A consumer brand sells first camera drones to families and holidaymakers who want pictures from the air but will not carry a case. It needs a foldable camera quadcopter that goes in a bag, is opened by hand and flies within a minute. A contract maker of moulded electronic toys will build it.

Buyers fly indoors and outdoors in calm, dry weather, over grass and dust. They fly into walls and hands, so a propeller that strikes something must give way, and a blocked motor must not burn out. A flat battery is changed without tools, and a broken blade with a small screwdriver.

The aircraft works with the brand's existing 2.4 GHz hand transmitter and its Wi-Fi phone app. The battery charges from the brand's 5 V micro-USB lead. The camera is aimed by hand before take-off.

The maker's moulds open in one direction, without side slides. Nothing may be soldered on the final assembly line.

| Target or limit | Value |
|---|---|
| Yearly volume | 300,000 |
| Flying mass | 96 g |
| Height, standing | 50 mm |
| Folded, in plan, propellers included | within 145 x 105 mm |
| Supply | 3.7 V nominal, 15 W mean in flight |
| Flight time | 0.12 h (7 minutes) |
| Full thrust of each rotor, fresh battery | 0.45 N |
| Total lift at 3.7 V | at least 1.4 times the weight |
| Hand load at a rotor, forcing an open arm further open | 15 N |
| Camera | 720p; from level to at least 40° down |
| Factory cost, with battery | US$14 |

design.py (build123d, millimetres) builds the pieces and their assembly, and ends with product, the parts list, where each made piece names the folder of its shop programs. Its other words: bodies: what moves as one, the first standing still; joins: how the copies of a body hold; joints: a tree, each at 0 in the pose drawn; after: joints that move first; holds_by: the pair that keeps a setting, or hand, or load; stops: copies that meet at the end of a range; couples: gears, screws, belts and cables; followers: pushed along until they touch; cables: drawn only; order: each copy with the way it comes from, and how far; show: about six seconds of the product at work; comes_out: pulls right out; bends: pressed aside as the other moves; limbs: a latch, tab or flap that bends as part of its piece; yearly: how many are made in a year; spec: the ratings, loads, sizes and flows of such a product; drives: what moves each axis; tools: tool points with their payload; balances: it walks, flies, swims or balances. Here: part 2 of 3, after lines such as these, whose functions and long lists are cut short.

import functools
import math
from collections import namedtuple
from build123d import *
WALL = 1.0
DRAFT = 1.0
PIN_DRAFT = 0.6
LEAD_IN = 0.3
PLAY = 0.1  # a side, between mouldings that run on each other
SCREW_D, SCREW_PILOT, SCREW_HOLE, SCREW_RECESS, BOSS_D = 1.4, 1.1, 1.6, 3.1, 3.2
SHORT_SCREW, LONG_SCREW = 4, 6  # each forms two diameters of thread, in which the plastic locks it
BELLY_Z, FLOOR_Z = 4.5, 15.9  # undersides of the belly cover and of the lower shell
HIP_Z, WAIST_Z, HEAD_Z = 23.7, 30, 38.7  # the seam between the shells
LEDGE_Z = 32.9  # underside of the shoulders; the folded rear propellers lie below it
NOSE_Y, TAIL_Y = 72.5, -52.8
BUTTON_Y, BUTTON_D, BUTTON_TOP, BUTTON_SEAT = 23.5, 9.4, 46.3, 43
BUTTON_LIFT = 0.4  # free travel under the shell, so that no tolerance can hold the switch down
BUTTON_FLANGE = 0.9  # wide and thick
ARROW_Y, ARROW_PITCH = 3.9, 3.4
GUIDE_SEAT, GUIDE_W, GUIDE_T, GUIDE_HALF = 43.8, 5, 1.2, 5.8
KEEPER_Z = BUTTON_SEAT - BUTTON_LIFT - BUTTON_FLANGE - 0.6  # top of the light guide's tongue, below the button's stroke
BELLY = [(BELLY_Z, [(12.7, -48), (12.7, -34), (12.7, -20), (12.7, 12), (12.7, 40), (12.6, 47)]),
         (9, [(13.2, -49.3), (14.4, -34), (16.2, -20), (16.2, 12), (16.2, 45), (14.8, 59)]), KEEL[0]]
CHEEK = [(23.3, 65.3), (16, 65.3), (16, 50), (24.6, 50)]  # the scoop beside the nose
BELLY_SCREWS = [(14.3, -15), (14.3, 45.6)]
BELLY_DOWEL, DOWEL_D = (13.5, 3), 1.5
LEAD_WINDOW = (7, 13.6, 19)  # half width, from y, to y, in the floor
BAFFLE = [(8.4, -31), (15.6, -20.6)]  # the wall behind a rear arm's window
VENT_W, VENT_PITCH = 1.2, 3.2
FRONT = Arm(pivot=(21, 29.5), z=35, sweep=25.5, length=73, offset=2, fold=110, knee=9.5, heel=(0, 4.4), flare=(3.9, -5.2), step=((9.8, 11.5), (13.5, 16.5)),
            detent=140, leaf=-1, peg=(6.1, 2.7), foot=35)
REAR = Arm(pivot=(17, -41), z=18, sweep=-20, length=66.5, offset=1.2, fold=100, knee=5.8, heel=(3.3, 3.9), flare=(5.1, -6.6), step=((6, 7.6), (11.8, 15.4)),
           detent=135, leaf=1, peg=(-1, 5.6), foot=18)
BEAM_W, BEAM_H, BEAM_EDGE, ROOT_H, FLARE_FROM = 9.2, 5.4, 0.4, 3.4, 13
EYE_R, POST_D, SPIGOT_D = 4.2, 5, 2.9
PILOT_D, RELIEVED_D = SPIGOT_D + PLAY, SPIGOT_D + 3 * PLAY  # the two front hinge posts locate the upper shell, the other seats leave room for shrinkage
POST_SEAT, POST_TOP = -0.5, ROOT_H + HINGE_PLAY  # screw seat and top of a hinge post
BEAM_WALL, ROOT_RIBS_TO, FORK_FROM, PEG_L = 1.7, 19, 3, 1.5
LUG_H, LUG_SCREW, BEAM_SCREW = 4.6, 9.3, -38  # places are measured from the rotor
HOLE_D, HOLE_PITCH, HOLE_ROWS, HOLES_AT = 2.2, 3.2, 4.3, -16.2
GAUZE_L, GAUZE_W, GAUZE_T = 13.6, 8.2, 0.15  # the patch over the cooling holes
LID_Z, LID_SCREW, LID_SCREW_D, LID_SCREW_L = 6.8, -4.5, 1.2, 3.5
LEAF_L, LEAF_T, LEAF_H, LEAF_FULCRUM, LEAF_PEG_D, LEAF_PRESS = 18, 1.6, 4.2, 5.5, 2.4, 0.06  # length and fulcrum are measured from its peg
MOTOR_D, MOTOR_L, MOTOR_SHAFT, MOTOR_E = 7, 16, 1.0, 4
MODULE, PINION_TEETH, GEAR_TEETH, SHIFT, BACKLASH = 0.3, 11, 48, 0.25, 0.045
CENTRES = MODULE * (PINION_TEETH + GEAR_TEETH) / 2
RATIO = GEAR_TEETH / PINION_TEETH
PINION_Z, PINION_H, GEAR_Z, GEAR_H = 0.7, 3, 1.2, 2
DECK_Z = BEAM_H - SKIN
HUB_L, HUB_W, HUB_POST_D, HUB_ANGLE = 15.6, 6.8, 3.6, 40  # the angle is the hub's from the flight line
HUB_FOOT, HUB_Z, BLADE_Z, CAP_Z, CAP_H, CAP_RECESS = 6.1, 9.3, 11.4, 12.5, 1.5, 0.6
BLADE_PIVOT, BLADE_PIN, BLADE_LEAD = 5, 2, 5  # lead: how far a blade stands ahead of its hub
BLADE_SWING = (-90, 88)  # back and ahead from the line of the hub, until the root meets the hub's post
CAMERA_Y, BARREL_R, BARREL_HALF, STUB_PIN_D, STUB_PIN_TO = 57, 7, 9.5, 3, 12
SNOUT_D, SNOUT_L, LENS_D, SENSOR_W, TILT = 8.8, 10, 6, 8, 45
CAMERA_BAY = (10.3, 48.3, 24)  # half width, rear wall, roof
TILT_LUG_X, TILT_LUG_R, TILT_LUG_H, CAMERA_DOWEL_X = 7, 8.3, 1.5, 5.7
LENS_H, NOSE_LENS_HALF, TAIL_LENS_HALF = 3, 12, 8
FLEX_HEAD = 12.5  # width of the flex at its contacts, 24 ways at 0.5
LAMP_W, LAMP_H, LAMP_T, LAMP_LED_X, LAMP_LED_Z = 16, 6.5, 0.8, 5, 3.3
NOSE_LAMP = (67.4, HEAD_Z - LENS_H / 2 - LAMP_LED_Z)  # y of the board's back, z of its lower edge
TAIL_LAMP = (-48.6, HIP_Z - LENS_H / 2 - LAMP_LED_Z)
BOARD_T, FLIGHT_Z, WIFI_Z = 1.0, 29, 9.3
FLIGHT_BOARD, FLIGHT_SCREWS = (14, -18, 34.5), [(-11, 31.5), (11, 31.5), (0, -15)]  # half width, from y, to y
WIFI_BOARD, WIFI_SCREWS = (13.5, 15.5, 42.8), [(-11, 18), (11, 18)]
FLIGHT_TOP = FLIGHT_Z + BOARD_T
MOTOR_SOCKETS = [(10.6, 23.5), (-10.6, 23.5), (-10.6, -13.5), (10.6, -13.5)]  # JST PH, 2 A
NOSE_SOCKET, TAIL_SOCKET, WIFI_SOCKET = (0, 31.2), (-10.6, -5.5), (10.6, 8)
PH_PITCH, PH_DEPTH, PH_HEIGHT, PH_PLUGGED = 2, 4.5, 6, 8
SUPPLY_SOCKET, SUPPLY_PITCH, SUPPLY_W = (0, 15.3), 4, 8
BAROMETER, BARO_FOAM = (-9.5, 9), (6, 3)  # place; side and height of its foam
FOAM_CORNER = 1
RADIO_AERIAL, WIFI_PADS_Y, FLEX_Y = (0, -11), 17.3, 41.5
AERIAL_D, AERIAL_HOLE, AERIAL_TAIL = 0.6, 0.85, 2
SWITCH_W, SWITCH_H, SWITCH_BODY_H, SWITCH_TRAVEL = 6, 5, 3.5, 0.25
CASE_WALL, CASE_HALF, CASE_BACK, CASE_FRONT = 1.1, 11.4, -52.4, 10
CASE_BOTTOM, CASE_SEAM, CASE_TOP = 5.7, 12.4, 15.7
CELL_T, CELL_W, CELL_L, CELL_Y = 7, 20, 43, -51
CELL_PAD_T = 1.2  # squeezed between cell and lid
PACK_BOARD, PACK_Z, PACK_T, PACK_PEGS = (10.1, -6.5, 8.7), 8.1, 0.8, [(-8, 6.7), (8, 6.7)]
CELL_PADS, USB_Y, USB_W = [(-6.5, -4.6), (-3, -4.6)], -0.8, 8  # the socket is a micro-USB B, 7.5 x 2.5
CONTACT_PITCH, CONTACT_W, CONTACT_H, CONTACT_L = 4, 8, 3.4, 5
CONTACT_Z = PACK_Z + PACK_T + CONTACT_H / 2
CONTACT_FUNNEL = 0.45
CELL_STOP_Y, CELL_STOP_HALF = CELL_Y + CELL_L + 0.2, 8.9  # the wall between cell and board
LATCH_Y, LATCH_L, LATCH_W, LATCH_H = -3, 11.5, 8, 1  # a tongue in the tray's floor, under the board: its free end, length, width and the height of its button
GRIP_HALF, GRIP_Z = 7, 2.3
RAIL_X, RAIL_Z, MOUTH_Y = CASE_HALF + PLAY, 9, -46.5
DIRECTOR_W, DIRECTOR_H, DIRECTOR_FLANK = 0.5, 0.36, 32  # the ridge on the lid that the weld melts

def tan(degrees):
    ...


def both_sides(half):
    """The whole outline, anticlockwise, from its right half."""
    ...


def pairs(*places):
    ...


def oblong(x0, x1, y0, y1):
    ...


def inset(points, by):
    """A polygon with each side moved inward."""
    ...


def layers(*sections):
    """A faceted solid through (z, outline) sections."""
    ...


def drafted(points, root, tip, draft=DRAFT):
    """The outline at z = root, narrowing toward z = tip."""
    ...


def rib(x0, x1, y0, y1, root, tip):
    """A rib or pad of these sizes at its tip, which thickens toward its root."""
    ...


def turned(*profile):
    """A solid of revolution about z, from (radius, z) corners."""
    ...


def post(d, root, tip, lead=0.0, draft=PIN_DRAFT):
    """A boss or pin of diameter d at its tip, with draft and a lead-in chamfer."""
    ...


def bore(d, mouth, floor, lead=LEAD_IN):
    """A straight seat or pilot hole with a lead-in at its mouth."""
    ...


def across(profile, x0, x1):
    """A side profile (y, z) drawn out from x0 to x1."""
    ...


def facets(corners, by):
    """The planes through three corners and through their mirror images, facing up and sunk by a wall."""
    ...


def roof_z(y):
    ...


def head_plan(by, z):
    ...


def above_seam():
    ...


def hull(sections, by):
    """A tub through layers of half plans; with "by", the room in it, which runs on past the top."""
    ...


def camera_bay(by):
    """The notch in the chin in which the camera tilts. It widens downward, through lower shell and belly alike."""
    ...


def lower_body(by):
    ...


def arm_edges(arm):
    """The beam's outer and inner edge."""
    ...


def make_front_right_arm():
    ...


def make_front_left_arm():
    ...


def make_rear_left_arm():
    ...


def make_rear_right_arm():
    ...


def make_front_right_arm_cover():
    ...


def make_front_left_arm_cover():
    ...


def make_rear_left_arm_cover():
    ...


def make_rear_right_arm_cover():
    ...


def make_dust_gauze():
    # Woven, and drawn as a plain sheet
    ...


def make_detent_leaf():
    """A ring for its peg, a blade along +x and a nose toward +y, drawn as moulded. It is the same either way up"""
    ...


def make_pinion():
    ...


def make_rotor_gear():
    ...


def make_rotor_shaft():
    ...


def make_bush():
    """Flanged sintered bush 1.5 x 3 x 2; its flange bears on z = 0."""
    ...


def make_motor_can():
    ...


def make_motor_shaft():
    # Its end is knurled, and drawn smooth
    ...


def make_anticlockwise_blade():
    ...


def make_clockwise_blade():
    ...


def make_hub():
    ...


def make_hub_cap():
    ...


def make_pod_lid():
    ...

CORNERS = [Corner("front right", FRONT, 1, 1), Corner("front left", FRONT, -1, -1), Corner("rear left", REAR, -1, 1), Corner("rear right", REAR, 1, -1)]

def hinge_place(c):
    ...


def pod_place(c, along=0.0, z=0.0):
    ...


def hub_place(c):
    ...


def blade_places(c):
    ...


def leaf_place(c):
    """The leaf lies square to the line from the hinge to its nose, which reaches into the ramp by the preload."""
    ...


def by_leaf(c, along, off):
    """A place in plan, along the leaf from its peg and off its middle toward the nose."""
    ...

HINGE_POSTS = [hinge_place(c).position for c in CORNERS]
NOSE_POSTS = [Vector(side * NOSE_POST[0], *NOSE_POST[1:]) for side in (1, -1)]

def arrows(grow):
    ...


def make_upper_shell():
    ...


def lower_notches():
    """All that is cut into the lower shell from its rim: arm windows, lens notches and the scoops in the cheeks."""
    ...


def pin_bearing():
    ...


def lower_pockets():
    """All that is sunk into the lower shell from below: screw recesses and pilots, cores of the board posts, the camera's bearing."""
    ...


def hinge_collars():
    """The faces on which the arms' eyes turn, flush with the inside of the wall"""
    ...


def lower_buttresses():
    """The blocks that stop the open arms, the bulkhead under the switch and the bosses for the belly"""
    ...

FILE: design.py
def leaf_mounts():
    """For each detent leaf a peg on a collar, and a fulcrum behind the blade"""
    with BuildPart() as mounts:
        for c in CORNERS:
            seat, top, back = c.arm.z + ROOT_H - LEAF_H, c.arm.z + ROOT_H, -LEAF_T / 2
            with Locations(by_leaf(c, 0, 0)):
                r, grip = LEAF_PEG_D / 2, seat + 2.7
                add([post(LEAF_PEG_D + 0.8, seat - 0.6, seat, draft=10 * DRAFT), turned((0, seat), (r, seat), (r, grip), (r - LEAD_IN, top), (0, top))])
            fulcrum, foot = ([by_leaf(c, *corner) for corner in oblong(LEAF_FULCRUM - WALL, LEAF_FULCRUM, back - 3, reach)] for reach in (back, 2.5))
            add([drafted(fulcrum, seat - PLAY, top, PIN_DRAFT), drafted(foot, seat - PLAY, FLOOR_Z, -PIN_DRAFT)])
        add(lower_body(WALL / 2), mode=Mode.INTERSECT)
    return mounts.part


def make_lower_shell():
    floor, ledge = FLOOR_Z + WALL, LEDGE_Z + WALL
    bay_half, bay_back, bay_roof = CAMERA_BAY
    with BuildPart() as shell:
        add([lower_body(0), *(drafted([(side * x, y) for x, y in CHEEK], HEAD_Z, LEDGE_Z, 3 * DRAFT) for side in (1, -1))])
        add(lower_body(WALL), mode=Mode.SUBTRACT)
        add(above_seam(), mode=Mode.SUBTRACT)
        add(lower_buttresses())
        add(lower_notches(), mode=Mode.SUBTRACT)
        for at in HINGE_POSTS + NOSE_POSTS:
            with Locations(at):
                add(post(POST_D, (ledge if at.Y > 0 else floor) - at.Z, POST_TOP, 0.2))
                seat = PILOT_D if at in HINGE_POSTS[:2] else RELIEVED_D
                add([bore(seat, POST_TOP, POST_TOP - WALL, 0.2), post(SCREW_HOLE, POST_TOP, POST_SEAT)], mode=Mode.SUBTRACT)
        add([hinge_collars(), leaf_mounts()])
        with Locations(*FLIGHT_SCREWS):
            add(post(BOSS_D + 0.2, floor, FLIGHT_Z))
            add(bore(SCREW_PILOT, FLIGHT_Z, FLIGHT_Z + BOARD_T - SHORT_SCREW - 0.8, 0.2), mode=Mode.SUBTRACT)
        for (back, edge), way, root in ((NOSE_LAMP, 1, ledge), (TAIL_LAMP, -1, floor)):  # slotted posts for the lamp boards
            for side in (1, -1):
                add(rib(side * (LAMP_W / 2 - 1), side * (LAMP_W / 2 + 1.1), back - way * 1.1, back + way * (LAMP_T + 1), root, edge + 3))
                add(rib(0, side * (LAMP_W / 2 + PLAY), back, back + way * (LAMP_T + PLAY), edge + 3, edge), mode=Mode.SUBTRACT)
        for side in (1, -1):
            add(drafted([(side * x, y) for x, y in BAFFLE + [(x - WALL - 0.1, y + 0.4) for x, y in BAFFLE[::-1]]], floor, HIP_Z, PIN_DRAFT))
            add(rib(side * (NOSE_LENS_HALF - 1), side * NOSE_LENS_HALF, NOSE_Y - 5.5, NOSE_Y - 3.3, ledge, HEAD_Z - 0.5))  # backs the nose lens
            add(rib(side * (bay_half + 0.5), side * (STUB_PIN_TO + 1.2), CAMERA_Y - 2.6, CAMERA_Y + 2.6, floor, FLOOR_Z + STUB_PIN_D / 2 + 1.1))
        lug_top = FLOOR_Z + (TILT_LUG_R + TILT_LUG_H) * math.sin(math.radians(TILT))
        add(rib(TILT_LUG_X - 0.6, TILT_LUG_X + 0.6, bay_back - 0.5, CAMERA_Y - 4, bay_roof + 0.3, lug_top + 0.02))  # the camera's stop, looking down
        add(lower_pockets(), mode=Mode.SUBTRACT)
        with BuildSketch(Plane.XY.offset(FLOOR_Z)):
            half, near, far = LEAD_WINDOW
            with Locations((0, (near + far) / 2)):
                RectangleRounded(2 * half, far - near, 1.5)
            with Locations(*pairs(BELLY_DOWEL)):
                Circle(DOWEL_D / 2 + PLAY)
            with Locations((0, -3)):  # the pack's heat leaves through the body
                with GridLocations(VENT_PITCH, 0, 4, 1):
                    SlotOverall(14, VENT_W, rotation=90)
        extrude(amount=WALL, mode=Mode.SUBTRACT)
    return shell.part


def bay_mouth():
    return rib(-CASE_HALF - 0.2, CASE_HALF + 0.2, TAIL_Y, MOUTH_Y, FLOOR_Z + 0.3, BELLY_Z + WALL)


def belly_notches():
    """Notches in the belly's rim: the pack's mouth, the way for the camera's flex, the camera's bearing."""
    return [bay_mouth(), rib(-4.6, 4.6, CAMERA_BAY[1] - 1.5, CAMERA_BAY[1] + 0.6, FLOOR_Z + 0.3, FLOOR_Z - 3.5), pin_bearing()]


def belly_recesses():
    """Scallops in the belly's sides, up which a driver reaches its screws from outside."""
    r, root, seat = SCREW_RECESS / 2, BELLY_Z - 1, FLOOR_Z - WALL
    return [Pos(x, y) * post(2 * r, root, seat) + rib(x, math.copysign(18, x), y - r, y + r, root, seat) for x, y in pairs(*BELLY_SCREWS)]


def chin(by):
    """The belly's sloping underside beside the camera, or a plane so far inside it."""
    (z0, low), (z1, high) = BELLY[:2]
    return facets([(0, low[-1][1], z0), (*low[-1], z0), (*high[-1], z1)], -by)[0]


def make_belly_cover():
    """Battery bay, room for the Wi-Fi board and the lower half of the camera's fork"""
    floor, wall_y = BELLY_Z + WALL, CASE_FRONT + 1.15
    with BuildPart() as fittings:
        for places, boss, web in ((BELLY_SCREWS, SCREW_RECESS + 2.1, SCREW_RECESS + 2.1), ([BELLY_DOWEL], BOSS_D, WALL)):
            for x, y in pairs(*places):
                add([Pos(x, y) * post(boss, BELLY_Z, FLOOR_Z), rib(x, math.copysign(18, x), y - web / 2, y + web / 2, BELLY_Z, FLOOR_Z)])
        add(rib(-18, 18, wall_y, wall_y + WALL, BELLY_Z, FLOOR_Z - 0.5))  # the end of the bay, with the slot for the battery plug
        add(rib(-CONTACT_W / 2 - PLAY, CONTACT_W / 2 + PLAY, wall_y - 1, wall_y + 2, FLOOR_Z, CONTACT_Z - CONTACT_H / 2), mode=Mode.SUBTRACT)
        with Locations(*WIFI_SCREWS):
            add(post(BOSS_D, BELLY_Z, WIFI_Z))
        for side in (1, -1):
            x0, x1 = side * (CONTACT_W / 2 + 2.5), side * (CONTACT_W / 2 + 3.7)  # gussets take the push of the pack, and run on under the Wi-Fi board
            add([rib(x0, x1, wall_y + 0.5, WIFI_BOARD[1] - 0.4, BELLY_Z, FLOOR_Z - 2), rib(x0, x1, wall_y + 0.5, 24, BELLY_Z, WIFI_Z - 1.3)])
            add(rib(side * (WIFI_BOARD[0] - 1.2), side * 18, 36, 37, BELLY_Z, WIFI_Z))
            # A rail and a runner guide the pack from the mouth to its contacts; near the tail the rail is one with the wall.
            rail = [(RAIL_X + 0.5, MOUTH_Y - 3), (RAIL_X, MOUTH_Y + 2), (RAIL_X, wall_y + 0.5), (RAIL_X + WALL, wall_y + 0.5), (RAIL_X + WALL, -32), (18, -32), (18, MOUTH_Y - 3)]
            add(drafted([(side * x, y) for x, y in rail], RAIL_Z, BELLY_Z, -PIN_DRAFT))
            add(across([(MOUTH_Y + 0.5, BELLY_Z), (wall_y + 0.5, BELLY_Z), (wall_y + 0.5, CASE_BOTTOM), (MOUTH_Y + 2, CASE_BOTTOM), (MOUTH_Y + 0.5, floor)], side * (RAIL_X - 2), side * (RAIL_X + 0.5)))
        add(hull(BELLY, WALL / 2), mode=Mode.INTERSECT)
    with BuildPart() as room:
        add(hull(BELLY, WALL))
        add(camera_bay(WALL), mode=Mode.SUBTRACT)
        split(bisect_by=chin(WALL), keep=Keep.TOP)
    with BuildPart() as belly:
        add(hull(BELLY, 0))
        add([camera_bay(0), room.part], mode=Mode.SUBTRACT)
        add(fittings.part)
        add(layers((FLOOR_Z, oblong(TILT_LUG_X - 0.7, TILT_LUG_X + 0.7, CAMERA_BAY[1] - 0.5, CAMERA_Y - BARREL_R - 0.3)),
                   (FLOOR_Z - 6, oblong(TILT_LUG_X - 0.55, TILT_LUG_X + 0.55, CAMERA_BAY[1] - 0.4, CAMERA_BAY[1]))))  # the camera's stop, looking level
        add([*belly_notches(), *belly_recesses()], mode=Mode.SUBTRACT)
        with Locations(*pairs(BELLY_DOWEL)):
            add(post(DOWEL_D, FLOOR_Z, FLOOR_Z + WALL, LEAD_IN))
        with Locations(*((x, y, FLOOR_Z) for x, y in pairs(*BELLY_SCREWS))):
            Hole(SCREW_HOLE / 2, WALL)
        with Locations(*WIFI_SCREWS):
            add(bore(SCREW_PILOT, WIFI_Z, floor + 0.1, 0.2), mode=Mode.SUBTRACT)
        with BuildSketch(Plane.XY.offset(BELLY_Z)):
            with Locations((0, LATCH_Y - 0.15)):  # the pack's button clicks in here, and a thumb reaches it
                RectangleRounded(LATCH_W + 4, LATCH_L - 1, 1.5, align=(Align.CENTER, Align.MIN))
            with Locations((0, MOUTH_Y - 2)):  # room for a fingertip ahead of the pack's grip
                RectangleRounded(2 * GRIP_HALF + 1, 15, 4)
            with Locations((0, -31), (0, -15), (0, 31)):
                with GridLocations(VENT_PITCH, 0, 6, 1):
                    SlotOverall(12, VENT_W, rotation=90)
        extrude(amount=WALL, mode=Mode.SUBTRACT)
    return belly.part


def make_power_button():
    stem_end, crown = FLIGHT_TOP + SWITCH_H, BUTTON_TOP - 1.3
    r, flange, rim = BUTTON_D / 2, BUTTON_SEAT - BUTTON_LIFT, BUTTON_FLANGE
    with BuildPart() as button:
        add(turned((0, BUTTON_TOP), (r - 0.45, BUTTON_TOP), (r - 0.05, BUTTON_TOP - 0.4), (r, flange), (r + rim, flange), (r + rim, flange - rim),
                   (r - 0.95, flange - rim), (r - 1.05, crown), (1.25, crown), (1.1, stem_end), (0, stem_end)))
        add(rib(-0.5, 0.5, -r - 0.8, -r + 0.5, flange, flange + 1.1))  # key against turning
        with BuildSketch(Plane.XY.offset(BUTTON_TOP)):  # the power sign
            Circle(3.3)
            Circle(2.7, mode=Mode.SUBTRACT)
            with Locations((0, 3)):
                Rectangle(2.4, 2, mode=Mode.SUBTRACT)
            with Locations((0, 2.1)):
                Rectangle(0.8, 3.6)
        extrude(amount=-0.25, mode=Mode.SUBTRACT)
    return button.part


def guide_line(down):
    """The light guide's top face seen from the side, from the tail forward, or a line so far below it."""
    knee = ARROW_Y + GUIDE_HALF - down * tan(22.5)
    return [(ARROW_Y - GUIDE_HALF, GUIDE_SEAT - down), (knee, GUIDE_SEAT - down), (knee + GUIDE_SEAT - KEEPER_Z, KEEPER_Z - down), (BUTTON_Y + BUTTON_D / 2 + BUTTON_FLANGE, KEEPER_Z - down)]


def make_light_guide():
    """Three clear arrows on a plate, over a rod that reaches down to the status lamp. Its tongue runs under the button and keeps that in the shell."""
    with BuildPart() as guide:
        add(across(guide_line(0) + guide_line(GUIDE_T)[::-1], -GUIDE_W / 2, GUIDE_W / 2))
        fillet(guide.edges().filter_by(Axis.Z), 1)
        with Locations((0, BUTTON_Y)):
            add(bore(3, KEEPER_Z, KEEPER_Z - GUIDE_T), mode=Mode.SUBTRACT)
        extrude(Pos(0, 0, GUIDE_SEAT) * arrows(0), roof_z(ARROW_Y) - GUIDE_SEAT + 0.1, dir=(0, 0, 1))
        with Locations((0, ARROW_Y)):
            add(post(2, GUIDE_SEAT - 1, FLIGHT_TOP + 2))
    return guide.part


def make_nose_lens():
    """A clear strip in the line of the nose, with two ears behind the wall"""
    with BuildSketch() as ears:
        add(Face(head_plan(1.25, 0)))
        add(Face(head_plan(2.35, 0)), mode=Mode.SUBTRACT)
        with Locations(*pairs((NOSE_LENS_HALF - 0.4, NOSE_Y))):
            Rectangle(3.2, 10, mode=Mode.INTERSECT)
    with BuildPart() as lens:
        with BuildSketch(Plane.XY.offset(HEAD_Z - LENS_H)):
            add(Face(head_plan(0.1, 0)))
            add(Face(head_plan(1.4, 0)), mode=Mode.SUBTRACT)
            with Locations((0, NOSE_Y)):
                Rectangle(2 * (NOSE_LENS_HALF - 0.05), 10, mode=Mode.INTERSECT)
            add(ears.sketch)
        extrude(amount=LENS_H)
    return lens.part


def make_tail_lens():
    """A red strip in the tail, with two ears behind the wall"""
    half = [(TAIL_LENS_HALF - 0.05, 0.1), (TAIL_LENS_HALF - 0.05, 1.3), (TAIL_LENS_HALF + 1.3, 1.3), (TAIL_LENS_HALF + 1.3, 2.3), (TAIL_LENS_HALF - 1.3, 2.3), (TAIL_LENS_HALF - 1.3, 1.3)]
    with BuildPart() as lens:
        with BuildSketch(Plane((0, TAIL_Y, HIP_Z - LENS_H))):
            Polygon(*both_sides(half), align=None)
        extrude(amount=LENS_H)
    return lens.part


# ---------------------------------------------------------------- Camera. Its z is the line of sight, its y points up

CAMERA_PLACE = Location(Plane((0, CAMERA_Y, FLOOR_Z), x_dir=(-1, 0, 0), z_dir=(0, 1, 0)))
SENSOR_H, LENS_TO, CAMERA_DOWEL_D = 4.4, SNOUT_L - 1.1, 1.2


def half_barrel(way, by):
    with BuildPart() as barrel:
        Cylinder(BARREL_R - by, 2 * BARREL_HALF + 2, rotation=(0, 90, 0))
        add(drafted(oblong(-BARREL_HALF + by, BARREL_HALF - by, -9, 9), 0, way * 9), mode=Mode.INTERSECT)
    return barrel.part


def camera_half(way):
    with BuildPart() as half:
        Cylinder(STUB_PIN_D / 2, 2 * STUB_PIN_TO, rotation=(0, 90, 0))
        chamfer(half.edges().filter_by(GeomType.CIRCLE), LEAD_IN)
        split(bisect_by=Plane.XY, keep=Keep.TOP if way > 0 else Keep.BOTTOM)
        add(half_barrel(way, 0))
        if way > 0:
            add(post(SNOUT_D, 3, SNOUT_L, 0.6, draft=2 * DRAFT))
        add(half_barrel(way, WALL), mode=Mode.SUBTRACT)
        with Locations(*pairs((CAMERA_DOWEL_X, 0))):
            add(post(3, way * (BARREL_R - 0.6), 0))
    return half.part


def make_camera_front():
    with BuildPart() as front:
        add(camera_half(1))
        add([post(LENS_D + 2 * PLAY, SENSOR_H - 0.5, SNOUT_L - WALL), bore(4, SNOUT_L, SNOUT_L - WALL, 0.6)], mode=Mode.SUBTRACT)
        with Locations(*pairs((CAMERA_DOWEL_X, 0))):
            add(bore(CAMERA_DOWEL_D, 0, 5, 0.2), mode=Mode.SUBTRACT)
    return front.part


def flex_slot():
    return rib(-FLEX_HEAD / 2 - 0.25, FLEX_HEAD / 2 + 0.25, -2.9, -1.8, -4, -BARREL_R)


def make_camera_back():
    with BuildPart() as back:
        add(camera_half(-1))
        for x in (-2, 2):  # ribs that press the sensor forward
            add(rib(x - 0.5, x + 0.5, -0.4, 2.4, -BARREL_R + 0.8, 0))
        add(rib(-TILT_LUG_X - 1.2, -TILT_LUG_X + 1.2, 0.03, TILT_LUG_H, -BARREL_R + 0.6, -TILT_LUG_R))
        with Locations(*pairs((CAMERA_DOWEL_X, 0))):
            add(post(CAMERA_DOWEL_D - 0.05, 0, 2.5, 0.2, draft=0))
        add(flex_slot(), mode=Mode.SUBTRACT)
    return back.part


def make_camera_module():
    with BuildPart() as module:
        Box(SENSOR_W, SENSOR_W, SENSOR_H, align=(Align.CENTER, Align.CENTER, Align.MIN))
        add(post(LENS_D, SENSOR_H, LENS_TO, 0.3, draft=0))
        add(bore(1.6, LENS_TO, LENS_TO - 0.7, 0.6), mode=Mode.SUBTRACT)
    return module.part


def make_o_ring():
    with BuildPart() as ring:
        Torus(STUB_PIN_D / 2 + 0.5, 0.5)
    return ring.part


# ---------------------------------------------------------------- Battery pack

def case_plan(by):
    with BuildSketch() as plan:
        with Locations((0, (CASE_BACK + CASE_FRONT) / 2)):
            RectangleRounded(2 * (CASE_HALF - by), CASE_FRONT - CASE_BACK - 2 * by, 1.5 - by)
    return plan.sketch


def case_body(to, by):
    with BuildPart() as body:
        with BuildSketch(Plane.XY.offset(CASE_SEAM)):
            add(case_plan(by))
        body_to = to + math.copysign(by, CASE_SEAM - to)
        extrude(amount=body_to - CASE_SEAM, taper=DRAFT)
        if not by:
            chamfer(body.faces().sort_by(Axis.Z)[-1 if to > CASE_SEAM else 0].edges(), 0.6)
    return body.part


def tray_notches():
    """Notches in the tray's rim, for the power socket and the charging socket."""
    board_top = PACK_Z + PACK_T
    return [rib(-CONTACT_W / 2 - PLAY, CONTACT_W / 2 + PLAY, CASE_FRONT - 1.5, CASE_FRONT + 1, CASE_SEAM + 0.3, board_top - PLAY),
            rib(CASE_HALF - 1.5, CASE_HALF + 1, USB_Y - USB_W / 2 - 0.2, USB_Y + USB_W / 2 + 0.2, CASE_SEAM + 0.3, board_top - 0.5)]


def energy_director():
    """A ridge along the seam, wherever the tray has a rim. The lid stands on it until the weld sinks it into that flat rim."""
    with BuildPart() as ridge:
        with BuildSketch(Plane.XY.offset(CASE_SEAM)):
            add(case_plan((CASE_WALL - DIRECTOR_W) / 2))
            add(case_plan((CASE_WALL + DIRECTOR_W) / 2), mode=Mode.SUBTRACT)
        extrude(amount=-DIRECTOR_H, taper=DIRECTOR_FLANK)
        add(tray_notches(), mode=Mode.SUBTRACT)
    return ridge.part


def make_battery_tray():
    floor, stop = CASE_BOTTOM + CASE_WALL, CELL_STOP_Y
    with BuildPart() as tray:
        add(case_body(CASE_BOTTOM, 0))
        add(rib(-GRIP_HALF, GRIP_HALF, CASE_BACK + 0.8, CASE_BACK + 2, floor, GRIP_Z))  # finger grip
        add([case_body(CASE_BOTTOM, CASE_WALL), *tray_notches()], mode=Mode.SUBTRACT)
        add(rib(-CELL_STOP_HALF, CELL_STOP_HALF, stop, stop + WALL, floor, floor + CELL_T))  # bears the cell's whole end, and shields it from the board
        add(rib(CELL_PADS[0][0] - 1, CELL_PADS[1][0] + 1, stop - 1, stop + 2, floor + CELL_T, CASE_SEAM - 2), mode=Mode.SUBTRACT)  # the way for its leads
        add(rib(-1, 5, stop + 0.5, PACK_BOARD[1] + 0.8, floor, PACK_Z))
        with Locations(*PACK_PEGS):
            add([post(2.8, floor, PACK_Z), post(DOWEL_D - PLAY, PACK_Z, PACK_Z + PACK_T, 0.2)])
        with BuildSketch(Plane.XY.offset(CASE_BOTTOM)):
            with Locations((0, LATCH_Y + LATCH_L)):  # the slot that frees the latch
                Rectangle(LATCH_W + 2, LATCH_L + 1, align=(Align.CENTER, Align.MAX))
                Rectangle(LATCH_W, LATCH_L, align=(Align.CENTER, Align.MAX), mode=Mode.SUBTRACT)
            with Locations(*pairs((6.5, -24))):
                with GridLocations(0, VENT_PITCH, 1, 7):
                    SlotOverall(5, VENT_W)
        extrude(amount=CASE_WALL, mode=Mode.SUBTRACT)
        # The latch's button: a square face that holds and a long lead-in. 4 N on it frees the pack.
        crown = CASE_BOTTOM - LATCH_H
        add(across([(LATCH_Y, CASE_BOTTOM), (LATCH_Y, crown), (LATCH_Y + 0.8, crown), (LATCH_Y + 6.5, CASE_BOTTOM)], -LATCH_W / 2, LATCH_W / 2))
    return tray.part


def make_battery_lid():
    ceiling, board_from = CASE_TOP - CASE_WALL, PACK_BOARD[1]
    with BuildPart() as lid:
        add(case_body(CASE_TOP, 0))
        add(case_body(CASE_TOP, CASE_WALL), mode=Mode.SUBTRACT)
        add(energy_director())
        with Locations(*PACK_PEGS):  # posts that hold the board down
            add(post(2.4, ceiling, PACK_Z + PACK_T))
        add(rib(-1, 7.5, CELL_STOP_Y + WALL + PLAY, CELL_STOP_Y + 2 * WALL + PLAY, ceiling, CASE_SEAM))  # backs the top of the wall before the cell
        inner = CASE_HALF - CASE_WALL - 0.05
        for x0, x1, y0, y1 in ((-inner - 0.5, -inner + 1.1, board_from - 1, board_from + 4), (inner - 1.1, inner + 0.5, board_from - 1.2, board_from + 1)):  # tongues that locate it for the weld
            add(rib(x0, x1, y0, y1, ceiling, CASE_SEAM))
            add(drafted(oblong(max(x0, -inner), min(x1, inner), y0, y1), CASE_SEAM, CASE_SEAM - 1.2, 2 * DRAFT))
    return lid.part


def make_cell():
    with BuildPart() as cell:
        Box(CELL_W, CELL_L, CELL_T, align=(Align.CENTER, Align.MIN, Align.MIN))
        fillet(cell.edges(), 1.2)
    return cell.part


def make_cell_pad():
    with BuildPart() as pad:
        with BuildSketch():
            RectangleRounded(14, 24, FOAM_CORNER)
        extrude(amount=CELL_PAD_T)
    return pad.part


def make_battery_socket():
    """Two-pole blade socket with funnelled slots; its mouth is at y = 0, its underside on z = 0. A wide and a narrow blade key it."""
    with BuildPart() as socket:
        Box(CONTACT_W, CONTACT_L, CONTACT_H, align=(Align.CENTER, Align.MAX, Align.MIN))
        for side, width in ((1, 2.2), (-1, 1.6)):
            with Locations((side * CONTACT_PITCH / 2, 0, CONTACT_H / 2)):
                slot = oblong(-width / 2, width / 2, -0.27, 0.27)
                add(layers((0, inset(slot, -CONTACT_FUNNEL)), (0.7, slot), (CONTACT_L - 0.6, slot)), rotation=(90, 0, 0), mode=Mode.SUBTRACT)
    return socket.part


def make_battery_plug():
    """Its mate: two pointed blades in a body with two flanges, which straddle the end wall of the bay."""
    top = FLOOR_Z - CONTACT_Z + CONTACT_H / 2
    with BuildPart() as plug:
        Box(CONTACT_W, 3.3, top, align=(Align.CENTER, Align.MIN, Align.MIN))
        with Locations((0, 0.55, -1), (0, 2.75, -1)):
            Box(CONTACT_W + 4, 1.1, top + 1, align=(Align.CENTER, Align.CENTER, Align.MIN))
        for side, width in ((1, 2.1), (-1, 1.5)):
            with Locations((side * CONTACT_PITCH / 2, 0, CONTACT_H / 2)):
                blade, tip = oblong(-width / 2, width / 2, -0.25, 0.25), oblong(0.4 - width / 2, width / 2 - 0.4, -0.1, 0.1)
                add(layers((-5, blade), (3.3, blade), (4, tip)), rotation=(90, 0, 0))
    return plug.part


# ---------------------------------------------------------------- Boards and what is soldered to them

def bare_board(outline, holes, hole_d, thickness, corner):
    half, y0, y1 = outline
    with BuildPart() as board:
        with BuildSketch():
            with Locations((0, (y0 + y1) / 2)):
                RectangleRounded(2 * half, y1 - y0, corner)
            for at in holes:
                with Locations(at):
                    Circle(hole_d / 2, mode=Mode.SUBTRACT)
        extrude(amount=thickness)
    return board.part


BOARD_CORNER = 1
LAMP_BOARD = (LAMP_W / 2, 0, LAMP_H)


def socket_turn(at):
    """A motor's socket has its switched pole toward the middle of the board."""
    return 270 if at[1] > 0 else 90


def make_flight_board():
    with BuildPart() as board:
        add(bare_board(FLIGHT_BOARD, FLIGHT_SCREWS, SCREW_HOLE, BOARD_T, BOARD_CORNER))
        with Locations((*RADIO_AERIAL, BOARD_T)):
            Hole(AERIAL_HOLE / 2)
    return board.part


def make_wifi_board():
    return bare_board(WIFI_BOARD, WIFI_SCREWS, SCREW_HOLE, BOARD_T, BOARD_CORNER)


def make_battery_board():
    return bare_board(PACK_BOARD, PACK_PEGS, DOWEL_D, PACK_T, BOARD_CORNER)


def make_lamp_board():
    return bare_board(LAMP_BOARD, [], 0, LAMP_T, BOARD_CORNER / 2)


def make_barometer_foam():
    # It yields round the sensor that it covers, and is drawn as cut
    with BuildPart() as foam:
        with BuildSketch():
            RectangleRounded(BARO_FOAM[0], BARO_FOAM[0], FOAM_CORNER)
        extrude(amount=BARO_FOAM[1])
    return foam.part


def make_receiver_aerial():
    """A quarter wave of stiff wire, soldered through the board and bent to lie along the tail."""
    with BuildPart() as aerial:
        with BuildLine():
            FilletPolyline((0, 0, -AERIAL_TAIL), (0, 0, 4.5), (4.5, 0, 4.5), (4.5, -23.5, 4.5), radius=1.8)
        with BuildSketch(Plane.XY.offset(-AERIAL_TAIL)):
            Circle(AERIAL_D / 2)
        sweep()
    return aerial.part


def ph_plug(poles, grip=0.0):
    """JST PH housing, 2 mm pitch, with its key; z = 0 is the board. Its socket is narrower by the grip."""
    length = PH_PITCH * poles + 0.9
    with BuildPart() as plug:
        with Locations((0, 0, 1.6)):
            Box(length, PH_DEPTH - 1 - grip, PH_HEIGHT - 1.6, align=(Align.CENTER, Align.CENTER, Align.MIN))
            Box(1, PH_DEPTH / 2, PH_HEIGHT - 1.6, align=(Align.CENTER, Align.MIN, Align.MIN))
        with Locations((0, 0, PH_HEIGHT)):
            Box(length + 0.9, PH_DEPTH, PH_PLUGGED - PH_HEIGHT, align=(Align.CENTER, Align.CENTER, Align.MIN))
    return plug.part


def ph_socket(poles):
    with BuildPart() as socket:
        Box(PH_PITCH * poles + 1.9, PH_DEPTH, PH_HEIGHT, align=(Align.CENTER, Align.CENTER, Align.MIN))
        add(ph_plug(poles, grip=0.04), mode=Mode.SUBTRACT)
    return socket.part


def make_two_pole_socket():
    return ph_socket(2)


def make_two_pole_plug():
    return ph_plug(2)


def make_four_pole_socket():
    return ph_socket(4)


def make_four_pole_plug():
    return ph_plug(4)


def supply_plug(grip=0.0):
    """Keyed two-pole power plug, which goes in from above; its leads leave toward -x. z = 0 is the board. Its socket is narrower by the grip."""
    with BuildPart() as plug:
        with Locations((0, 0, 1.2)):
            Box(SUPPLY_W - 1, PH_DEPTH - 1 - grip, PH_HEIGHT - 1.2, align=(Align.CENTER, Align.CENTER, Align.MIN))
            Box(1, PH_DEPTH / 2, PH_HEIGHT - 1.2, align=(Align.CENTER, Align.MIN, Align.MIN))
        with Locations((0, 0, PH_HEIGHT)):
            Box(SUPPLY_W, PH_DEPTH, PH_PLUGGED - PH_HEIGHT, align=(Align.CENTER, Align.CENTER, Align.MIN))
    return plug.part


def make_supply_plug():
    return supply_plug()


def make_supply_socket():
    with BuildPart() as socket:
        Box(SUPPLY_W, PH_DEPTH, PH_HEIGHT, align=(Align.CENTER, Align.CENTER, Align.MIN))
        add(supply_plug(grip=0.04), mode=Mode.SUBTRACT)
    return socket.part


def make_switch_body():
    with BuildPart() as body:
        Box(SWITCH_W, SWITCH_W, SWITCH_BODY_H, align=(Align.CENTER, Align.CENTER, Align.MIN))
        with GridLocations(0, 4.5, 1, 2):
            Box(SWITCH_W + 3, 0.7, 0.3, align=(Align.CENTER, Align.CENTER, Align.MIN))
        with Locations((0, 0, SWITCH_BODY_H)):
            Hole(1.8, 0.8 + SWITCH_TRAVEL)
    return body.part


def make_switch_plunger():
    return post(3.5, SWITCH_BODY_H - 0.8, SWITCH_H, 0.15, draft=0)


def tapping_screw(d, length):
    """Pan-head screw for plastics, with a cross recess; its head bears on z = 0."""
    with BuildPart() as screw:
        add(turned((0, -length), (0.1 * d, -length), (d / 2, -length + 0.8 * d), (d / 2, 0), (0.95 * d, 0), (0.95 * d, 0.48 * d), (0.67 * d, 0.83 * d), (0, 0.83 * d)))
        with Locations((0, 0, 0.83 * d)):
            for turn in (0, 90):
                Box(d, 0.22 * d, 0.9 * d, rotation=(0, 0, turn), mode=Mode.SUBTRACT)
    return screw.part


def make_short_screw():
    return tapping_screw(SCREW_D, SHORT_SCREW)


def make_long_screw():
    return tapping_screw(SCREW_D, LONG_SCREW)


def make_lid_screw():
    return tapping_screw(LID_SCREW_D, LID_SCREW_L)


# ---------------------------------------------------------------- Assembly

UPSIDE_DOWN = Rot(180, 0, 0)
LAMP_PLACES = [Location(Plane((0, y, z), x_dir=(-way, 0, 0), z_dir=(0, way, 0))) for (y, z), way in ((NOSE_LAMP, 1), (TAIL_LAMP, -1))]
SOCKET_PLACES = [*(Location((*at, FLIGHT_TOP), socket_turn(at)) for at in MOTOR_SOCKETS), Pos(*NOSE_SOCKET, FLIGHT_TOP), Location((*TAIL_SOCKET, FLIGHT_TOP), 90)]
WIFI_SOCKET_PLACE = Location((*WIFI_SOCKET, FLIGHT_TOP), 90)
SUPPLY_PLACE = Pos(*SUPPLY_SOCKET, FLIGHT_TOP)
CONTACT_PLACE = Pos(0, CASE_FRONT, PACK_Z + PACK_T)
SWITCH_PLACE = Pos(0, BUTTON_Y, FLIGHT_TOP)
CLOCKWISE, ANTICLOCKWISE = CORNERS[0::2], CORNERS[1::2]  # by their rotors; each motor turns the other way

if __name__ == "__main__":
    bush, gear, shaft, pinion, motor_can, motor_shaft = make_bush(), make_rotor_gear(), make_rotor_shaft(), make_pinion(), make_motor_can(), make_motor_shaft()
    pod_lid, hub, hub_cap, o_ring, lamp_board = make_pod_lid(), make_hub(), make_hub_cap(), make_o_ring(), make_lamp_board()
    clockwise_blade, anticlockwise_blade, socket, plug = make_clockwise_blade(), make_anticlockwise_blade(), make_two_pole_socket(), make_two_pole_plug()
    short_screw, long_screw, lid_screw, leaf, gauze = make_short_screw(), make_long_screw(), make_lid_screw(), make_detent_leaf(), make_dust_gauze()
    front_right, front_left, rear_left, rear_right = (hinge_place(c) for c in CORNERS)
    assembly = Compound(children=[
        Location() * make_lower_shell(),  # Lower shell-1
        Location() * make_upper_shell(),  # Upper shell-1
        Location() * make_belly_cover(),  # Belly cover-1
        Pos(0, BUTTON_Y) * make_power_button(),  # Power button-1
        Location() * make_light_guide(),  # Light guide-1
        Location() * make_nose_lens(),  # Nose lens-1
        Location() * make_tail_lens(),  # Tail lens-1
        front_right * make_front_right_arm(),  # Front right arm-1
        front_left * make_front_left_arm(),  # Front left arm-1
        rear_left * make_rear_left_arm(),  # Rear left arm-1
        rear_right * make_rear_right_arm(),  # Rear right arm-1
        front_right * make_front_right_arm_cover(),  # Front right arm cover-1
        front_left * make_front_left_arm_cover(),  # Front left arm cover-1
        rear_left * make_rear_left_arm_cover(),  # Rear left arm cover-1
        rear_right * make_rear_right_arm_cover(),  # Rear right arm cover-1
        *[leaf_place(c) * leaf for c in CORNERS],  # Detent leaf
        *[pod_place(c, HOLES_AT, BEAM_H) * gauze for c in CORNERS],  # Dust gauze
        *[pod_place(c) * pod_lid for c in CORNERS],  # Pod lid
        *[place * bush for c in CORNERS for place in (pod_place(c), pod_place(c, z=DECK_Z) * UPSIDE_DOWN)],  # Bush
        *[pod_place(c, -CENTRES) * motor_can for c in CLOCKWISE],  # Anticlockwise motor can
        *[pod_place(c, -CENTRES) * motor_shaft for c in CLOCKWISE],  # Anticlockwise motor shaft
        *[pod_place(c, -CENTRES) * motor_can for c in ANTICLOCKWISE],  # Clockwise motor can
        *[pod_place(c, -CENTRES) * motor_shaft for c in ANTICLOCKWISE],  # Clockwise motor shaft
        *[pod_place(c, -CENTRES) * pinion for c in CORNERS],  # Pinion
        *[pod_place(c) * Rot(0, 0, 180 / GEAR_TEETH) * gear for c in CORNERS],  # Rotor gear
        *[pod_place(c) * shaft for c in CORNERS],  # Rotor shaft
        *[hub_place(c) * hub for c in CORNERS],  # Hub
        *[hub_place(c) * hub_cap for c in CORNERS],  # Hub cap
        *[place * clockwise_blade for c in CLOCKWISE for place in blade_places(c)],  # Clockwise blade
        *[place * anticlockwise_blade for c in ANTICLOCKWISE for place in blade_places(c)],  # Anticlockwise blade
        CAMERA_PLACE * make_camera_front(),  # Camera front-1
        CAMERA_PLACE * make_camera_back(),  # Camera back-1
        CAMERA_PLACE * make_camera_module(),  # Camera module-1
        *[Pos(side * (BARREL_HALF + CAMERA_BAY[0]) / 2, CAMERA_Y, FLOOR_Z) * Rot(0, 90, 0) * o_ring for side in (1, -1)],  # Friction ring
        Location() * make_battery_tray(),  # Battery tray-1
        Location() * make_battery_lid(),  # Battery lid-1
        Pos(0, CELL_Y, CASE_BOTTOM + CASE_WALL) * make_cell(),  # Cell-1
        Pos(0, CELL_Y + CELL_L / 2, CASE_BOTTOM + CASE_WALL + CELL_T) * make_cell_pad(),  # Cell pad-1
        Pos(0, 0, PACK_Z) * make_battery_board(),  # Battery board-1
        CONTACT_PLACE * make_battery_socket(),  # Battery socket-1
        CONTACT_PLACE * make_battery_plug(),  # Battery plug-1
        Pos(0, 0, FLIGHT_Z) * make_flight_board(),  # Flight board-1
        Pos(0, 0, WIFI_Z) * make_wifi_board(),  # Wifi board-1
        *[place * lamp_board for place in LAMP_PLACES],  # Lamp board
        Pos(*BAROMETER, FLIGHT_TOP) * make_barometer_foam(),  # Barometer foam-1
        Pos(*RADIO_AERIAL, FLIGHT_TOP) * make_receiver_aerial(),  # Receiver aerial-1
        SWITCH_PLACE * make_switch_body(),  # Switch body-1
        SWITCH_PLACE * make_switch_plunger(),  # Switch plunger-1
        *[place * socket for place in SOCKET_PLACES],  # Two pole socket
        *[place * plug for place in SOCKET_PLACES],  # Two pole plug
        WIFI_SOCKET_PLACE * make_four_pole_socket(),  # Four pole socket-1
        WIFI_SOCKET_PLACE * make_four_pole_plug(),  # Four pole plug-1
        SUPPLY_PLACE * make_supply_socket(),  # Supply socket-1
        SUPPLY_PLACE * make_supply_plug(),  # Supply plug-1
        *[pod_place(c, along, -WALL) * UPSIDE_DOWN * short_screw for c in CORNERS for along in (LUG_SCREW, BEAM_SCREW)],  # Short screw
        *[Pos(*at, WIFI_Z + BOARD_T) * short_screw for at in WIFI_SCREWS],  # Short screw
        *[Pos(*at, FLOOR_Z - WALL) * UPSIDE_DOWN * short_screw for at in pairs(*BELLY_SCREWS)],  # Short screw
        *[Pos(*at, FLIGHT_TOP) * short_screw for at in FLIGHT_SCREWS],  # Short screw
        *[hub_place(c) * Pos(0, 0, CAP_Z + CAP_H - CAP_RECESS) * short_screw for c in CORNERS],  # Short screw
        *[Pos(at) * Pos(0, 0, POST_SEAT) * UPSIDE_DOWN * long_screw for at in HINGE_POSTS + NOSE_POSTS],  # Long screw
        *[pod_place(c, LID_SCREW, LID_Z + WALL) * lid_screw for c in CORNERS],  # Lid screw
    ])


# ---------------------------------------------------------------- The product

UP, DOWN = [0, 0, 1], [0, 0, -1]
GREY, BLACK = "#39434a plastic", "#1d1d20 plastic"
MOTOR = "coreless motor 7 x 16, knurled shaft 1 x 4, 3.7 V, 50000 rpm"
MOTOR_NM_PER_A, GEAR_EFFICIENCY = 0.00069, 0.9
HAND = 15  # newtons at a pod, opening an arm against its stop
VOLTS, RATED_A, PEAK_A = 3.7, 1.1, 2
# A blocked motor (0.55 ohm) would draw 6.7 A. The processor reads each motor's shunt in every pulse, holds its mean current to PEAK_A,
# and stops all four when one has stayed at that limit for 0.2 s.
SHUNT_MILLIOHMS = 33
# A rotor hovers at 7200 rpm, 0.9 A and 0.24 N, and at 3.7 V gives 0.38 N for 1.45 A: over 1.5 times the weight.
FULL_RPM, FULL_THRUST = 9200, 0.45  # at 3.7 V; newtons on a fresh cell


def point(place, *local):
    return [round(v, 3) for v in (place * Pos(*local)).position]


def copies(name, first, last):
    return [f"{name}-{k}" for k in range(first, last + 1)]


def made(material, finish, *names, **more):
    return {name: {"folder": name.lower().replace(" ", "_"), "material": material, "finish": finish, **more} for name in names}


def bought(what, material, finish, grams):
    return {"bought": what, "material": material, "finish": finish, "grams": grams}


def put(names, way=None, travel=20):
    return {"put": names if isinstance(names, list) else [names], **({"from": way, "travel": travel} if way else {})}


def group(name, *steps):
    return {"group": name, "steps": list(steps)}


def cable(d, finish, *runs):
    """A cable through the points of each run (body, points), heading from the point before to the point after."""
    stops = [(body, Vector(*p)) for body, points in runs for p in points]
    ways = [((stops[min(k + 1, len(stops) - 1)][1] - p).normalized() if k + 1 < len(stops) else Vector()) + ((p - stops[k - 1][1]).normalized() if k else Vector()) for k, (_, p) in enumerate(stops)]
    return {"d": d, "finish": finish + " plastic", "through": [[body, [round(v, 2) for v in p], [round(v, 3) for v in way.normalized()]] for (body, p), way in zip(stops, ways)]}


def into_plug(place, pole, poles=2):
    """The last two points of a lead, which drops into its pole of a plug."""
    x = (pole - (poles - 1) / 2) * PH_PITCH
    return [point(place, x, 0, PH_PLUGGED + 1.2), point(place, x, 0, PH_PLUGGED)]


def parked(c):
    """The turn of a rotor that lays its blades along the body once the arm is folded."""
    return HUB_ANGLE - BLADE_LEAD - c.arm.fold


TUCKED = -80  # the swing of a rear blade that passes the front leg


def motor_leads(c, socket_place):
    """From the motor's cap up the duct, along the arm, out beside the hinge, free across to the board as the root swings, and into the plug."""
    arm, leads = c.arm, []
    motor, inner = arm.length - CENTRES, arm_edges(arm)[1]
    for pole, colour in enumerate(("white", "black") if c.hand > 0 else ("red", "blue")):  # pole 1 is plus: white or red
        y, z = arm.offset + 0.7 * (pole - 0.5), 0.55 + 0.7 * pole
        way = [(motor - 0.5, y, -MOTOR_L + 0.1), (motor - 3, y, -MOTOR_L - 0.5), (motor - 4.6, y, -MOTOR_L + 2), (motor - 5.4, y, -5), (motor - 7.5, y, -0.8), (motor - 16, y, 1),
               (arm.length + BEAM_SCREW + 4, inner + 2.3, z), (arm.length + BEAM_SCREW - 4, inner + 2.3, z), (ROOT_RIBS_TO, inner + 2.15, z), (FLARE_FROM, inner + 1.85, z),
               (arm.flare[0] + 1.8, arm.flare[1] / 2 + 0.5, z), (arm.flare[0] - 1, arm.flare[1] + 1.2, z), (arm.flare[0] - 1.7, arm.flare[1] - 0.7, z)]
        slack = [(14.5, 17.5, 35.5 + z), (11.5, 16.5, 39 + z), (10.6, 19, 40.4 + z)] if arm is FRONT else \
                [(12, -31.5, 19.5 + z), (10.5, -29, 26 + z), (9, -25, 33 + z), (10, -18, 40 + z)]
        leads.append(cable(0.6, colour, (f"{c.name} arm", [point(hinge_place(c), u, c.hand * v, w) for u, v, w in way]),
                           ("frame", [(c.side * x, y, z) for x, y, z in slack] + into_plug(socket_place, pole))))
    return leads


bodies = {"frame": ["Lower shell-1"]}
joints, stops, joins, couples, drives, bends, cables, arm_steps, propeller_steps = ([] for _ in range(9))
for k, c in enumerate(CORNERS, 1):
    name, title, spin = c.name, c.name.capitalize(), [0, 0, -c.hand]
    beam, cover, detent = f"{title} arm-1", f"{title} arm cover-1", f"Detent leaf-{k}"
    hand, other = ("Clockwise", "Anticlockwise")[::c.hand]
    pair = (k + 1) // 2
    can, spindle, blades = f"{other} motor can-{pair}", f"{other} motor shaft-{pair}", copies(f"{hand} blade", 2 * pair - 1, 2 * pair)
    bushes, screws = copies("Bush", 2 * k - 1, 2 * k), copies("Short screw", 2 * k - 1, 2 * k)
    hub_screw = f"Short screw-{17 + k}"
    pinion_k, gear_k, shaft_k, hub_k, cap_k = (f"{piece}-{k}" for piece in ("Pinion", "Rotor gear", "Rotor shaft", "Hub", "Hub cap"))
    bodies |= {f"{name} arm": [beam, cover, can, f"Dust gauze-{k}", f"Pod lid-{k}", f"Lid screw-{k}", *bushes, *screws],
               f"{name} motor": [spindle, pinion_k], f"{name} rotor": [shaft_k, gear_k, hub_k, cap_k, hub_screw]}
    first = {f"{name} spin": parked(c)}
    if c.arm is FRONT:  # the rear arms fold first
        behind = CORNERS[-k]
        first |= {f"{behind.name} spin": parked(behind), f"{behind.name} fold": REAR.fold, f"{behind.name} blade 1 swing": 0}
    else:
        first |= {f"{name} blade 1 swing": TUCKED}
    # The arms carry the feet, so the aircraft is folded in the hand; a detent lets go at about 0.4 N on the pod.
    joints += [{"name": f"{name} fold", "type": "hinge", "on": "frame", "moves": f"{name} arm", "at": point(hinge_place(c), 0, 0, 0), "axis": spin, "range": [0, c.arm.fold],
                "after": first, "holds_by": [detent, beam], "lifted": True},
               {"name": f"{name} spin", "type": "hinge", "on": f"{name} arm", "moves": f"{name} rotor", "at": point(pod_place(c), 0, 0, GEAR_Z), "axis": spin},
               {"name": f"{name} motor spin", "type": "hinge", "on": f"{name} arm", "moves": f"{name} motor", "at": point(pod_place(c), -CENTRES, 0, 0), "axis": spin}]
    stops += [{"joint": f"{name} fold", "at": at, "between": [beam, "Lower shell-1"]} for at in (0, c.arm.fold)]
    for n, (blade, place) in enumerate(zip(blades, blade_places(c)), 1):
        swing = [end - BLADE_LEAD for end in BLADE_SWING]
        bodies[f"{name} blade {n}"] = [blade]
        joints.append({"name": f"{name} blade {n} swing", "type": "hinge", "on": f"{name} rotor", "moves": f"{name} blade {n}", "at": point(place, 0, 0, 0), "axis": spin,
                       "range": swing, "holds_by": "load"})
        stops += [{"joint": f"{name} blade {n} swing", "at": at, "between": [blade, hub_k]} for at in swing]
    # The bushes' flanges face the gear, and a rib stands over the motor, so none can walk out; pinion, gear and hub sit on knurls.
    joins += [[bushes[0], cover, "press"], [bushes[1], beam, "press"], [can, cover, "press"], [pinion_k, spindle, "press"], [gear_k, shaft_k, "press"], [hub_k, shaft_k, "press"],
              [detent, "Lower shell-1", "press"], [f"Dust gauze-{k}", beam, "glue"]]
    couples.append({"follows": f"{name} motor spin", "drive": f"{name} spin", "ratio": -RATIO, "between": [pinion_k, gear_k]})
    drives.append({"joint": f"{name} spin", "by": [can, spindle], "speed": 6 * FULL_RPM,
                   **{rating: round(amps * MOTOR_NM_PER_A * RATIO * GEAR_EFFICIENCY, 4) for rating, amps in (("rated", RATED_A), ("peak", PEAK_A))}})
    bends.append([detent, beam])
    cables += motor_leads(c, SOCKET_PLACES[k - 1])
    arm_steps += [group(f"{name} motor", put([can, spindle]), put(pinion_k, UP, 6)),
                  group(f"{name} shaft", put(shaft_k), put(gear_k, DOWN, 8)),
                  group(f"{name} beam", put(beam), put(f"Dust gauze-{k}", UP, 5), put(bushes[1], DOWN, 10)),
                  group(f"{name} arm", put(cover), put(bushes[0], UP, 5), put(f"@{name} motor", UP), put(f"@{name} shaft", UP, 10), put(f"@{name} beam", UP, 12),
                        put(screws, DOWN, 10), put(f"Pod lid-{k}", UP, 6), put(f"Lid screw-{k}", UP, 8))]
    # The hub is pressed on against an anvil under the shaft, so the gear's seat bears none of that force.
    propeller_steps += [put(hub_k, UP, 8), put(blades, UP, 8), put(cap_k, UP, 5), put(hub_screw, UP, 8)]

bodies |= {"camera": ["Camera front-1", "Camera back-1", "Camera module-1", "Friction ring-1", "Friction ring-2"], "button": ["Power button-1"], "plunger": ["Switch plunger-1"],
           "battery": ["Battery tray-1", "Battery lid-1", "Cell-1", "Cell pad-1", "Battery board-1", "Battery socket-1"]}
SOCKETS, PLUGS = ([*copies(f"Two pole {half}", 1, 6), f"Four pole {half}-1", f"Supply {half}-1"] for half in ("socket", "plug"))
LATCH_TURN = 4.7  # lifts the button's square face over the belly's floor

# Supply rails
#   VBAT   3.7 V from the cell through the pack's 12 A fuse and protection, the blade connector, two 20 AWG leads and the supply plug in J1 (10 A):
#          about 3.3 A in hover, 8.5 A with all four motors at their limit
#   +3V3   low-drop regulator on the flight board, 60 mA: processor, receiver, inertial sensor, barometer, status lamp; the button starts it and the processor holds it on
#   Wi-Fi  VBAT, 0.3 A, to the Wi-Fi board's own 3.3, 2.8 and 1.2 V regulators, which the flight board's +3V3 enables
# Loads
#   motors 1 to 4     low-side MOSFETs Q1 to Q4 (5 A), pulsed at 100 kHz, with flywheel diodes, a shunt each to the processor's converter, sockets J2 to J5 (JST PH, 2 A), two leads through each arm
#   nose, tail lamp   VBAT through MOSFET Q5, sockets J6 and J7, two leads each
#   Wi-Fi board       socket J8, four leads: VBAT, ground, enable, commands
#   camera            24-way flex to the Wi-Fi board
#   power button      SW1, read by the processor, which cuts all four motors and then the supply
for pole, colour in enumerate(("red", "black")):
    # The supply leads come soldered to the blades and crimped to their plug, which passes the floor's window and the board's edge.
    x, off, z = (0.5 - pole) * CONTACT_PITCH, 0.8 - 1.6 * pole, FLIGHT_TOP + (PH_HEIGHT + PH_PLUGGED) / 2
    cables.append(cable(1.4, colour, ("frame", [(x, CASE_FRONT + 5, CONTACT_Z), (x, 16.3, FLOOR_Z), (x - 4, 15 + off, 21 + off), (-12.5, 12.5 + off, 24.5), (-15.6, 12 + off, FLIGHT_Z),
                                                (-15.4, 12 + off, 33.5), (-11, 13.5 + off, z), (-7, SUPPLY_SOCKET[1] + off, z), (-SUPPLY_W / 2, SUPPLY_SOCKET[1] + off, z)])))
    x, y = CELL_PADS[pole]
    cables.append(cable(1.4, colour, ("battery", [(x, CELL_Y + CELL_L, CASE_SEAM), (x, y - 1, CASE_SEAM - 1), (x, y, PACK_Z + PACK_T)])))
    x = 2 * (pole - 0.5)
    cables.append(cable(0.6, colour, ("frame", [point(LAMP_PLACES[0], -x, LAMP_LED_Z, 0), (x, 62, 37.4), (x, 48, 39), (x, 34.5, 41), *into_plug(SOCKET_PLACES[4], pole)])))
    cables.append(cable(0.6, colour, ("frame", [point(LAMP_PLACES[1], -x, LAMP_LED_Z, 0), (-x, -44, 23), (-x - 2, -26, 33), (-x - 5, -11, 40 + x / 2), (-9, -6 + x, 41 + x / 2), *into_plug(SOCKET_PLACES[5], pole)])))
for pole, colour in enumerate(("red", "black", "yellow", "white")):
    x, y = (pole - 1.5) * PH_PITCH, WIFI_SOCKET[1] + (pole - 1.5) * PH_PITCH
    cables.append(cable(0.6, colour, ("frame", [(x, WIFI_PADS_Y, WIFI_Z + BOARD_T), (x, WIFI_PADS_Y + 0.6, FLOOR_Z + 2), (x + 8, y + 6, 24), (15.4, y + 1, 28.5), (15.2, y, 36), (13, y, 40),
                                                 *into_plug(WIFI_SOCKET_PLACE, pole, 4)])))
cables += [cable(0.3, "amber", ("camera", [point(CAMERA_PLACE, 0, -2.3, 0), point(CAMERA_PLACE, 0, -2.3, -BARREL_R)]),
                 ("frame", [(0, CAMERA_BAY[1] - 0.5, FLOOR_Z - 1.8), (0, 46.6, 12), (0, 46.3, 8.8), (0, 45.2, 7.6), (0, 44.1, 8.8), (0, 43.7, 10.3), (0, FLEX_Y + 0.5, WIFI_Z + BOARD_T + 0.8)])),  # the flex, with a loop for the tilt
           cable(0.8, "grey", ("frame", [(-5, 22, WIFI_Z + BOARD_T + 2), (-9, 22, 14), (-13, 27, 14.5), (-14, 42, 14.5)]))]  # the Wi-Fi aerial

SPIN = 1440
product = {
    "name": "Folding camera quadcopter",
    "yearly": 300000,
    "pieces": {
        **made("ABS", GREY, "Upper shell", "Lower shell", "Belly cover", "Battery tray", "Battery lid", *(f"{c.name.capitalize()} {piece}" for piece in ("arm", "arm cover") for c in CORNERS)),
        **made("ABS", BLACK, "Power button", "Pod lid", "Camera front", "Camera back"),
        **made("PA6", BLACK, "Hub", "Hub cap", "Pinion"),
        **made("PP", BLACK, "Clockwise blade", "Anticlockwise blade"),
        **made("acetal (POM)", "white plastic", "Rotor gear"),
        **made("acetal (POM)", BLACK, "Detent leaf", flexible=True),
        **made("stainless steel 420", "steel", "Rotor shaft"),
        **made("PC", "clear", "Nose lens"),
        **made("PC", "#e8ecef plastic", "Light guide"),
        **made("PC", "#a01818 plastic", "Tail lens"),
        **made("FR4", "green", "Flight board", "Wifi board", "Battery board", "Lamp board"),
        **made("foam", "black foam", "Cell pad", "Barometer foam"),
        **{f"{hand} motor {part}": bought(f"{MOTOR}, {leads} leads", material, finish, grams)
           for hand, leads in (("Clockwise", "red plus and blue minus"), ("Anticlockwise", "white plus and black minus"))
           for part, material, finish, grams in (("can", "steel, nickel plated", "nickel", 2.7), ("shaft", "stainless steel", "steel", 0.15))},
        "Bush": bought("flanged sintered bush 1.5 x 3 x 2, flange 4 x 0.4", "sintered bronze", "bronze", 0.09),
        "Cell": bought("lithium polymer pouch cell 702043, 3.7 V, 500 mAh, 25 C", "cell in aluminium foil", "aluminium", 12.5),
        "Camera module": bought("camera module 720p, fixed-focus lens, 24-way flex, 2.8 V 0.15 W", "plastic and glass", "black plastic", 0.7),
        "Receiver aerial": bought("wire aerial for 2.4 GHz, 0.6 x 33", "tinned copper", "steel", 0.08),
        "Friction ring": {"bought": "ORING 3x1"},
        "Dust gauze": bought(f"nylon gauze patch {GAUZE_L} x {GAUZE_W} x {GAUZE_T}, 0.1 mm openings, adhesive rim", "pa6", "black plastic", 0.01),
        "Battery socket": bought("blade battery connector socket with funnelled slots, 2 pole, 4 mm pitch, 10 A", "brass in pa6", "black plastic", 0.3),
        "Battery plug": bought("blade battery connector plug with chamfered blades, 2 pole, 4 mm pitch, 10 A", "brass in pa6", "black plastic", 0.5),
        "Supply socket": bought("keyed board connector header, 2 pole, 4 mm pitch, 10 A", "brass in pa6", "white plastic", 0.25),
        "Supply plug": bought("keyed board connector plug, side entry, 2 pole, 4 mm pitch, 10 A, for 20 AWG", "brass in pa6", "white plastic", 0.25),
        "Two pole socket": bought("JST PH header B2B-PH-K, 2 pole, 2 A", "brass in pa6", "white plastic", 0.13),
        "Two pole plug": bought("JST PH plug PHR-2, 2 pole, 2 A", "brass in pa6", "white plastic", 0.1),
        "Four pole socket": bought("JST PH header B4B-PH-K, 4 pole, 2 A", "brass in pa6", "white plastic", 0.22),
        "Four pole plug": bought("JST PH plug PHR-4, 4 pole, 2 A", "brass in pa6", "white plastic", 0.18),
        "Switch body": bought("tactile switch 6 x 6 x 5, surface mount, 1.6 N", "pa6", "black plastic", 0.25),
        "Switch plunger": bought("tactile switch 6 x 6 x 5, surface mount, 1.6 N", "pom", "grey plastic", 0.034),
        "Short screw": {"bought": f"TAPPING {SCREW_D}x{SHORT_SCREW}"},
        "Long screw": {"bought": f"TAPPING {SCREW_D}x{LONG_SCREW}"},
        "Lid screw": {"bought": f"TAPPING {LID_SCREW_D}x{LID_SCREW_L}", "finish": "nickel"},
    },
    "bodies": bodies,
    "joins": [*joins, ["Light guide-1", "Upper shell-1", "glue"], ["Lamp board-1", "Lower shell-1", "glue"], ["Lamp board-2", "Lower shell-1", "glue"],
              ["Camera back-1", "Camera front-1", "glue"], ["Battery lid-1", "Battery tray-1", "weld"], ["Cell pad-1", "Cell-1", "glue"],
              ["Cell-1", "Battery tray-1", "glue"],  # double-sided tape under the whole cell
              ["Barometer foam-1", "Flight board-1", "glue"], ["Battery socket-1", "Battery board-1", "solder"], ["Switch body-1", "Flight board-1", "solder"],
              *([name, "Flight board-1", "solder"] for name in [*SOCKETS, "Receiver aerial-1"]),
              *([a, b, "press"] for a, b in zip(PLUGS, SOCKETS))],  # the plugs hold by their contact springs and a friction lock
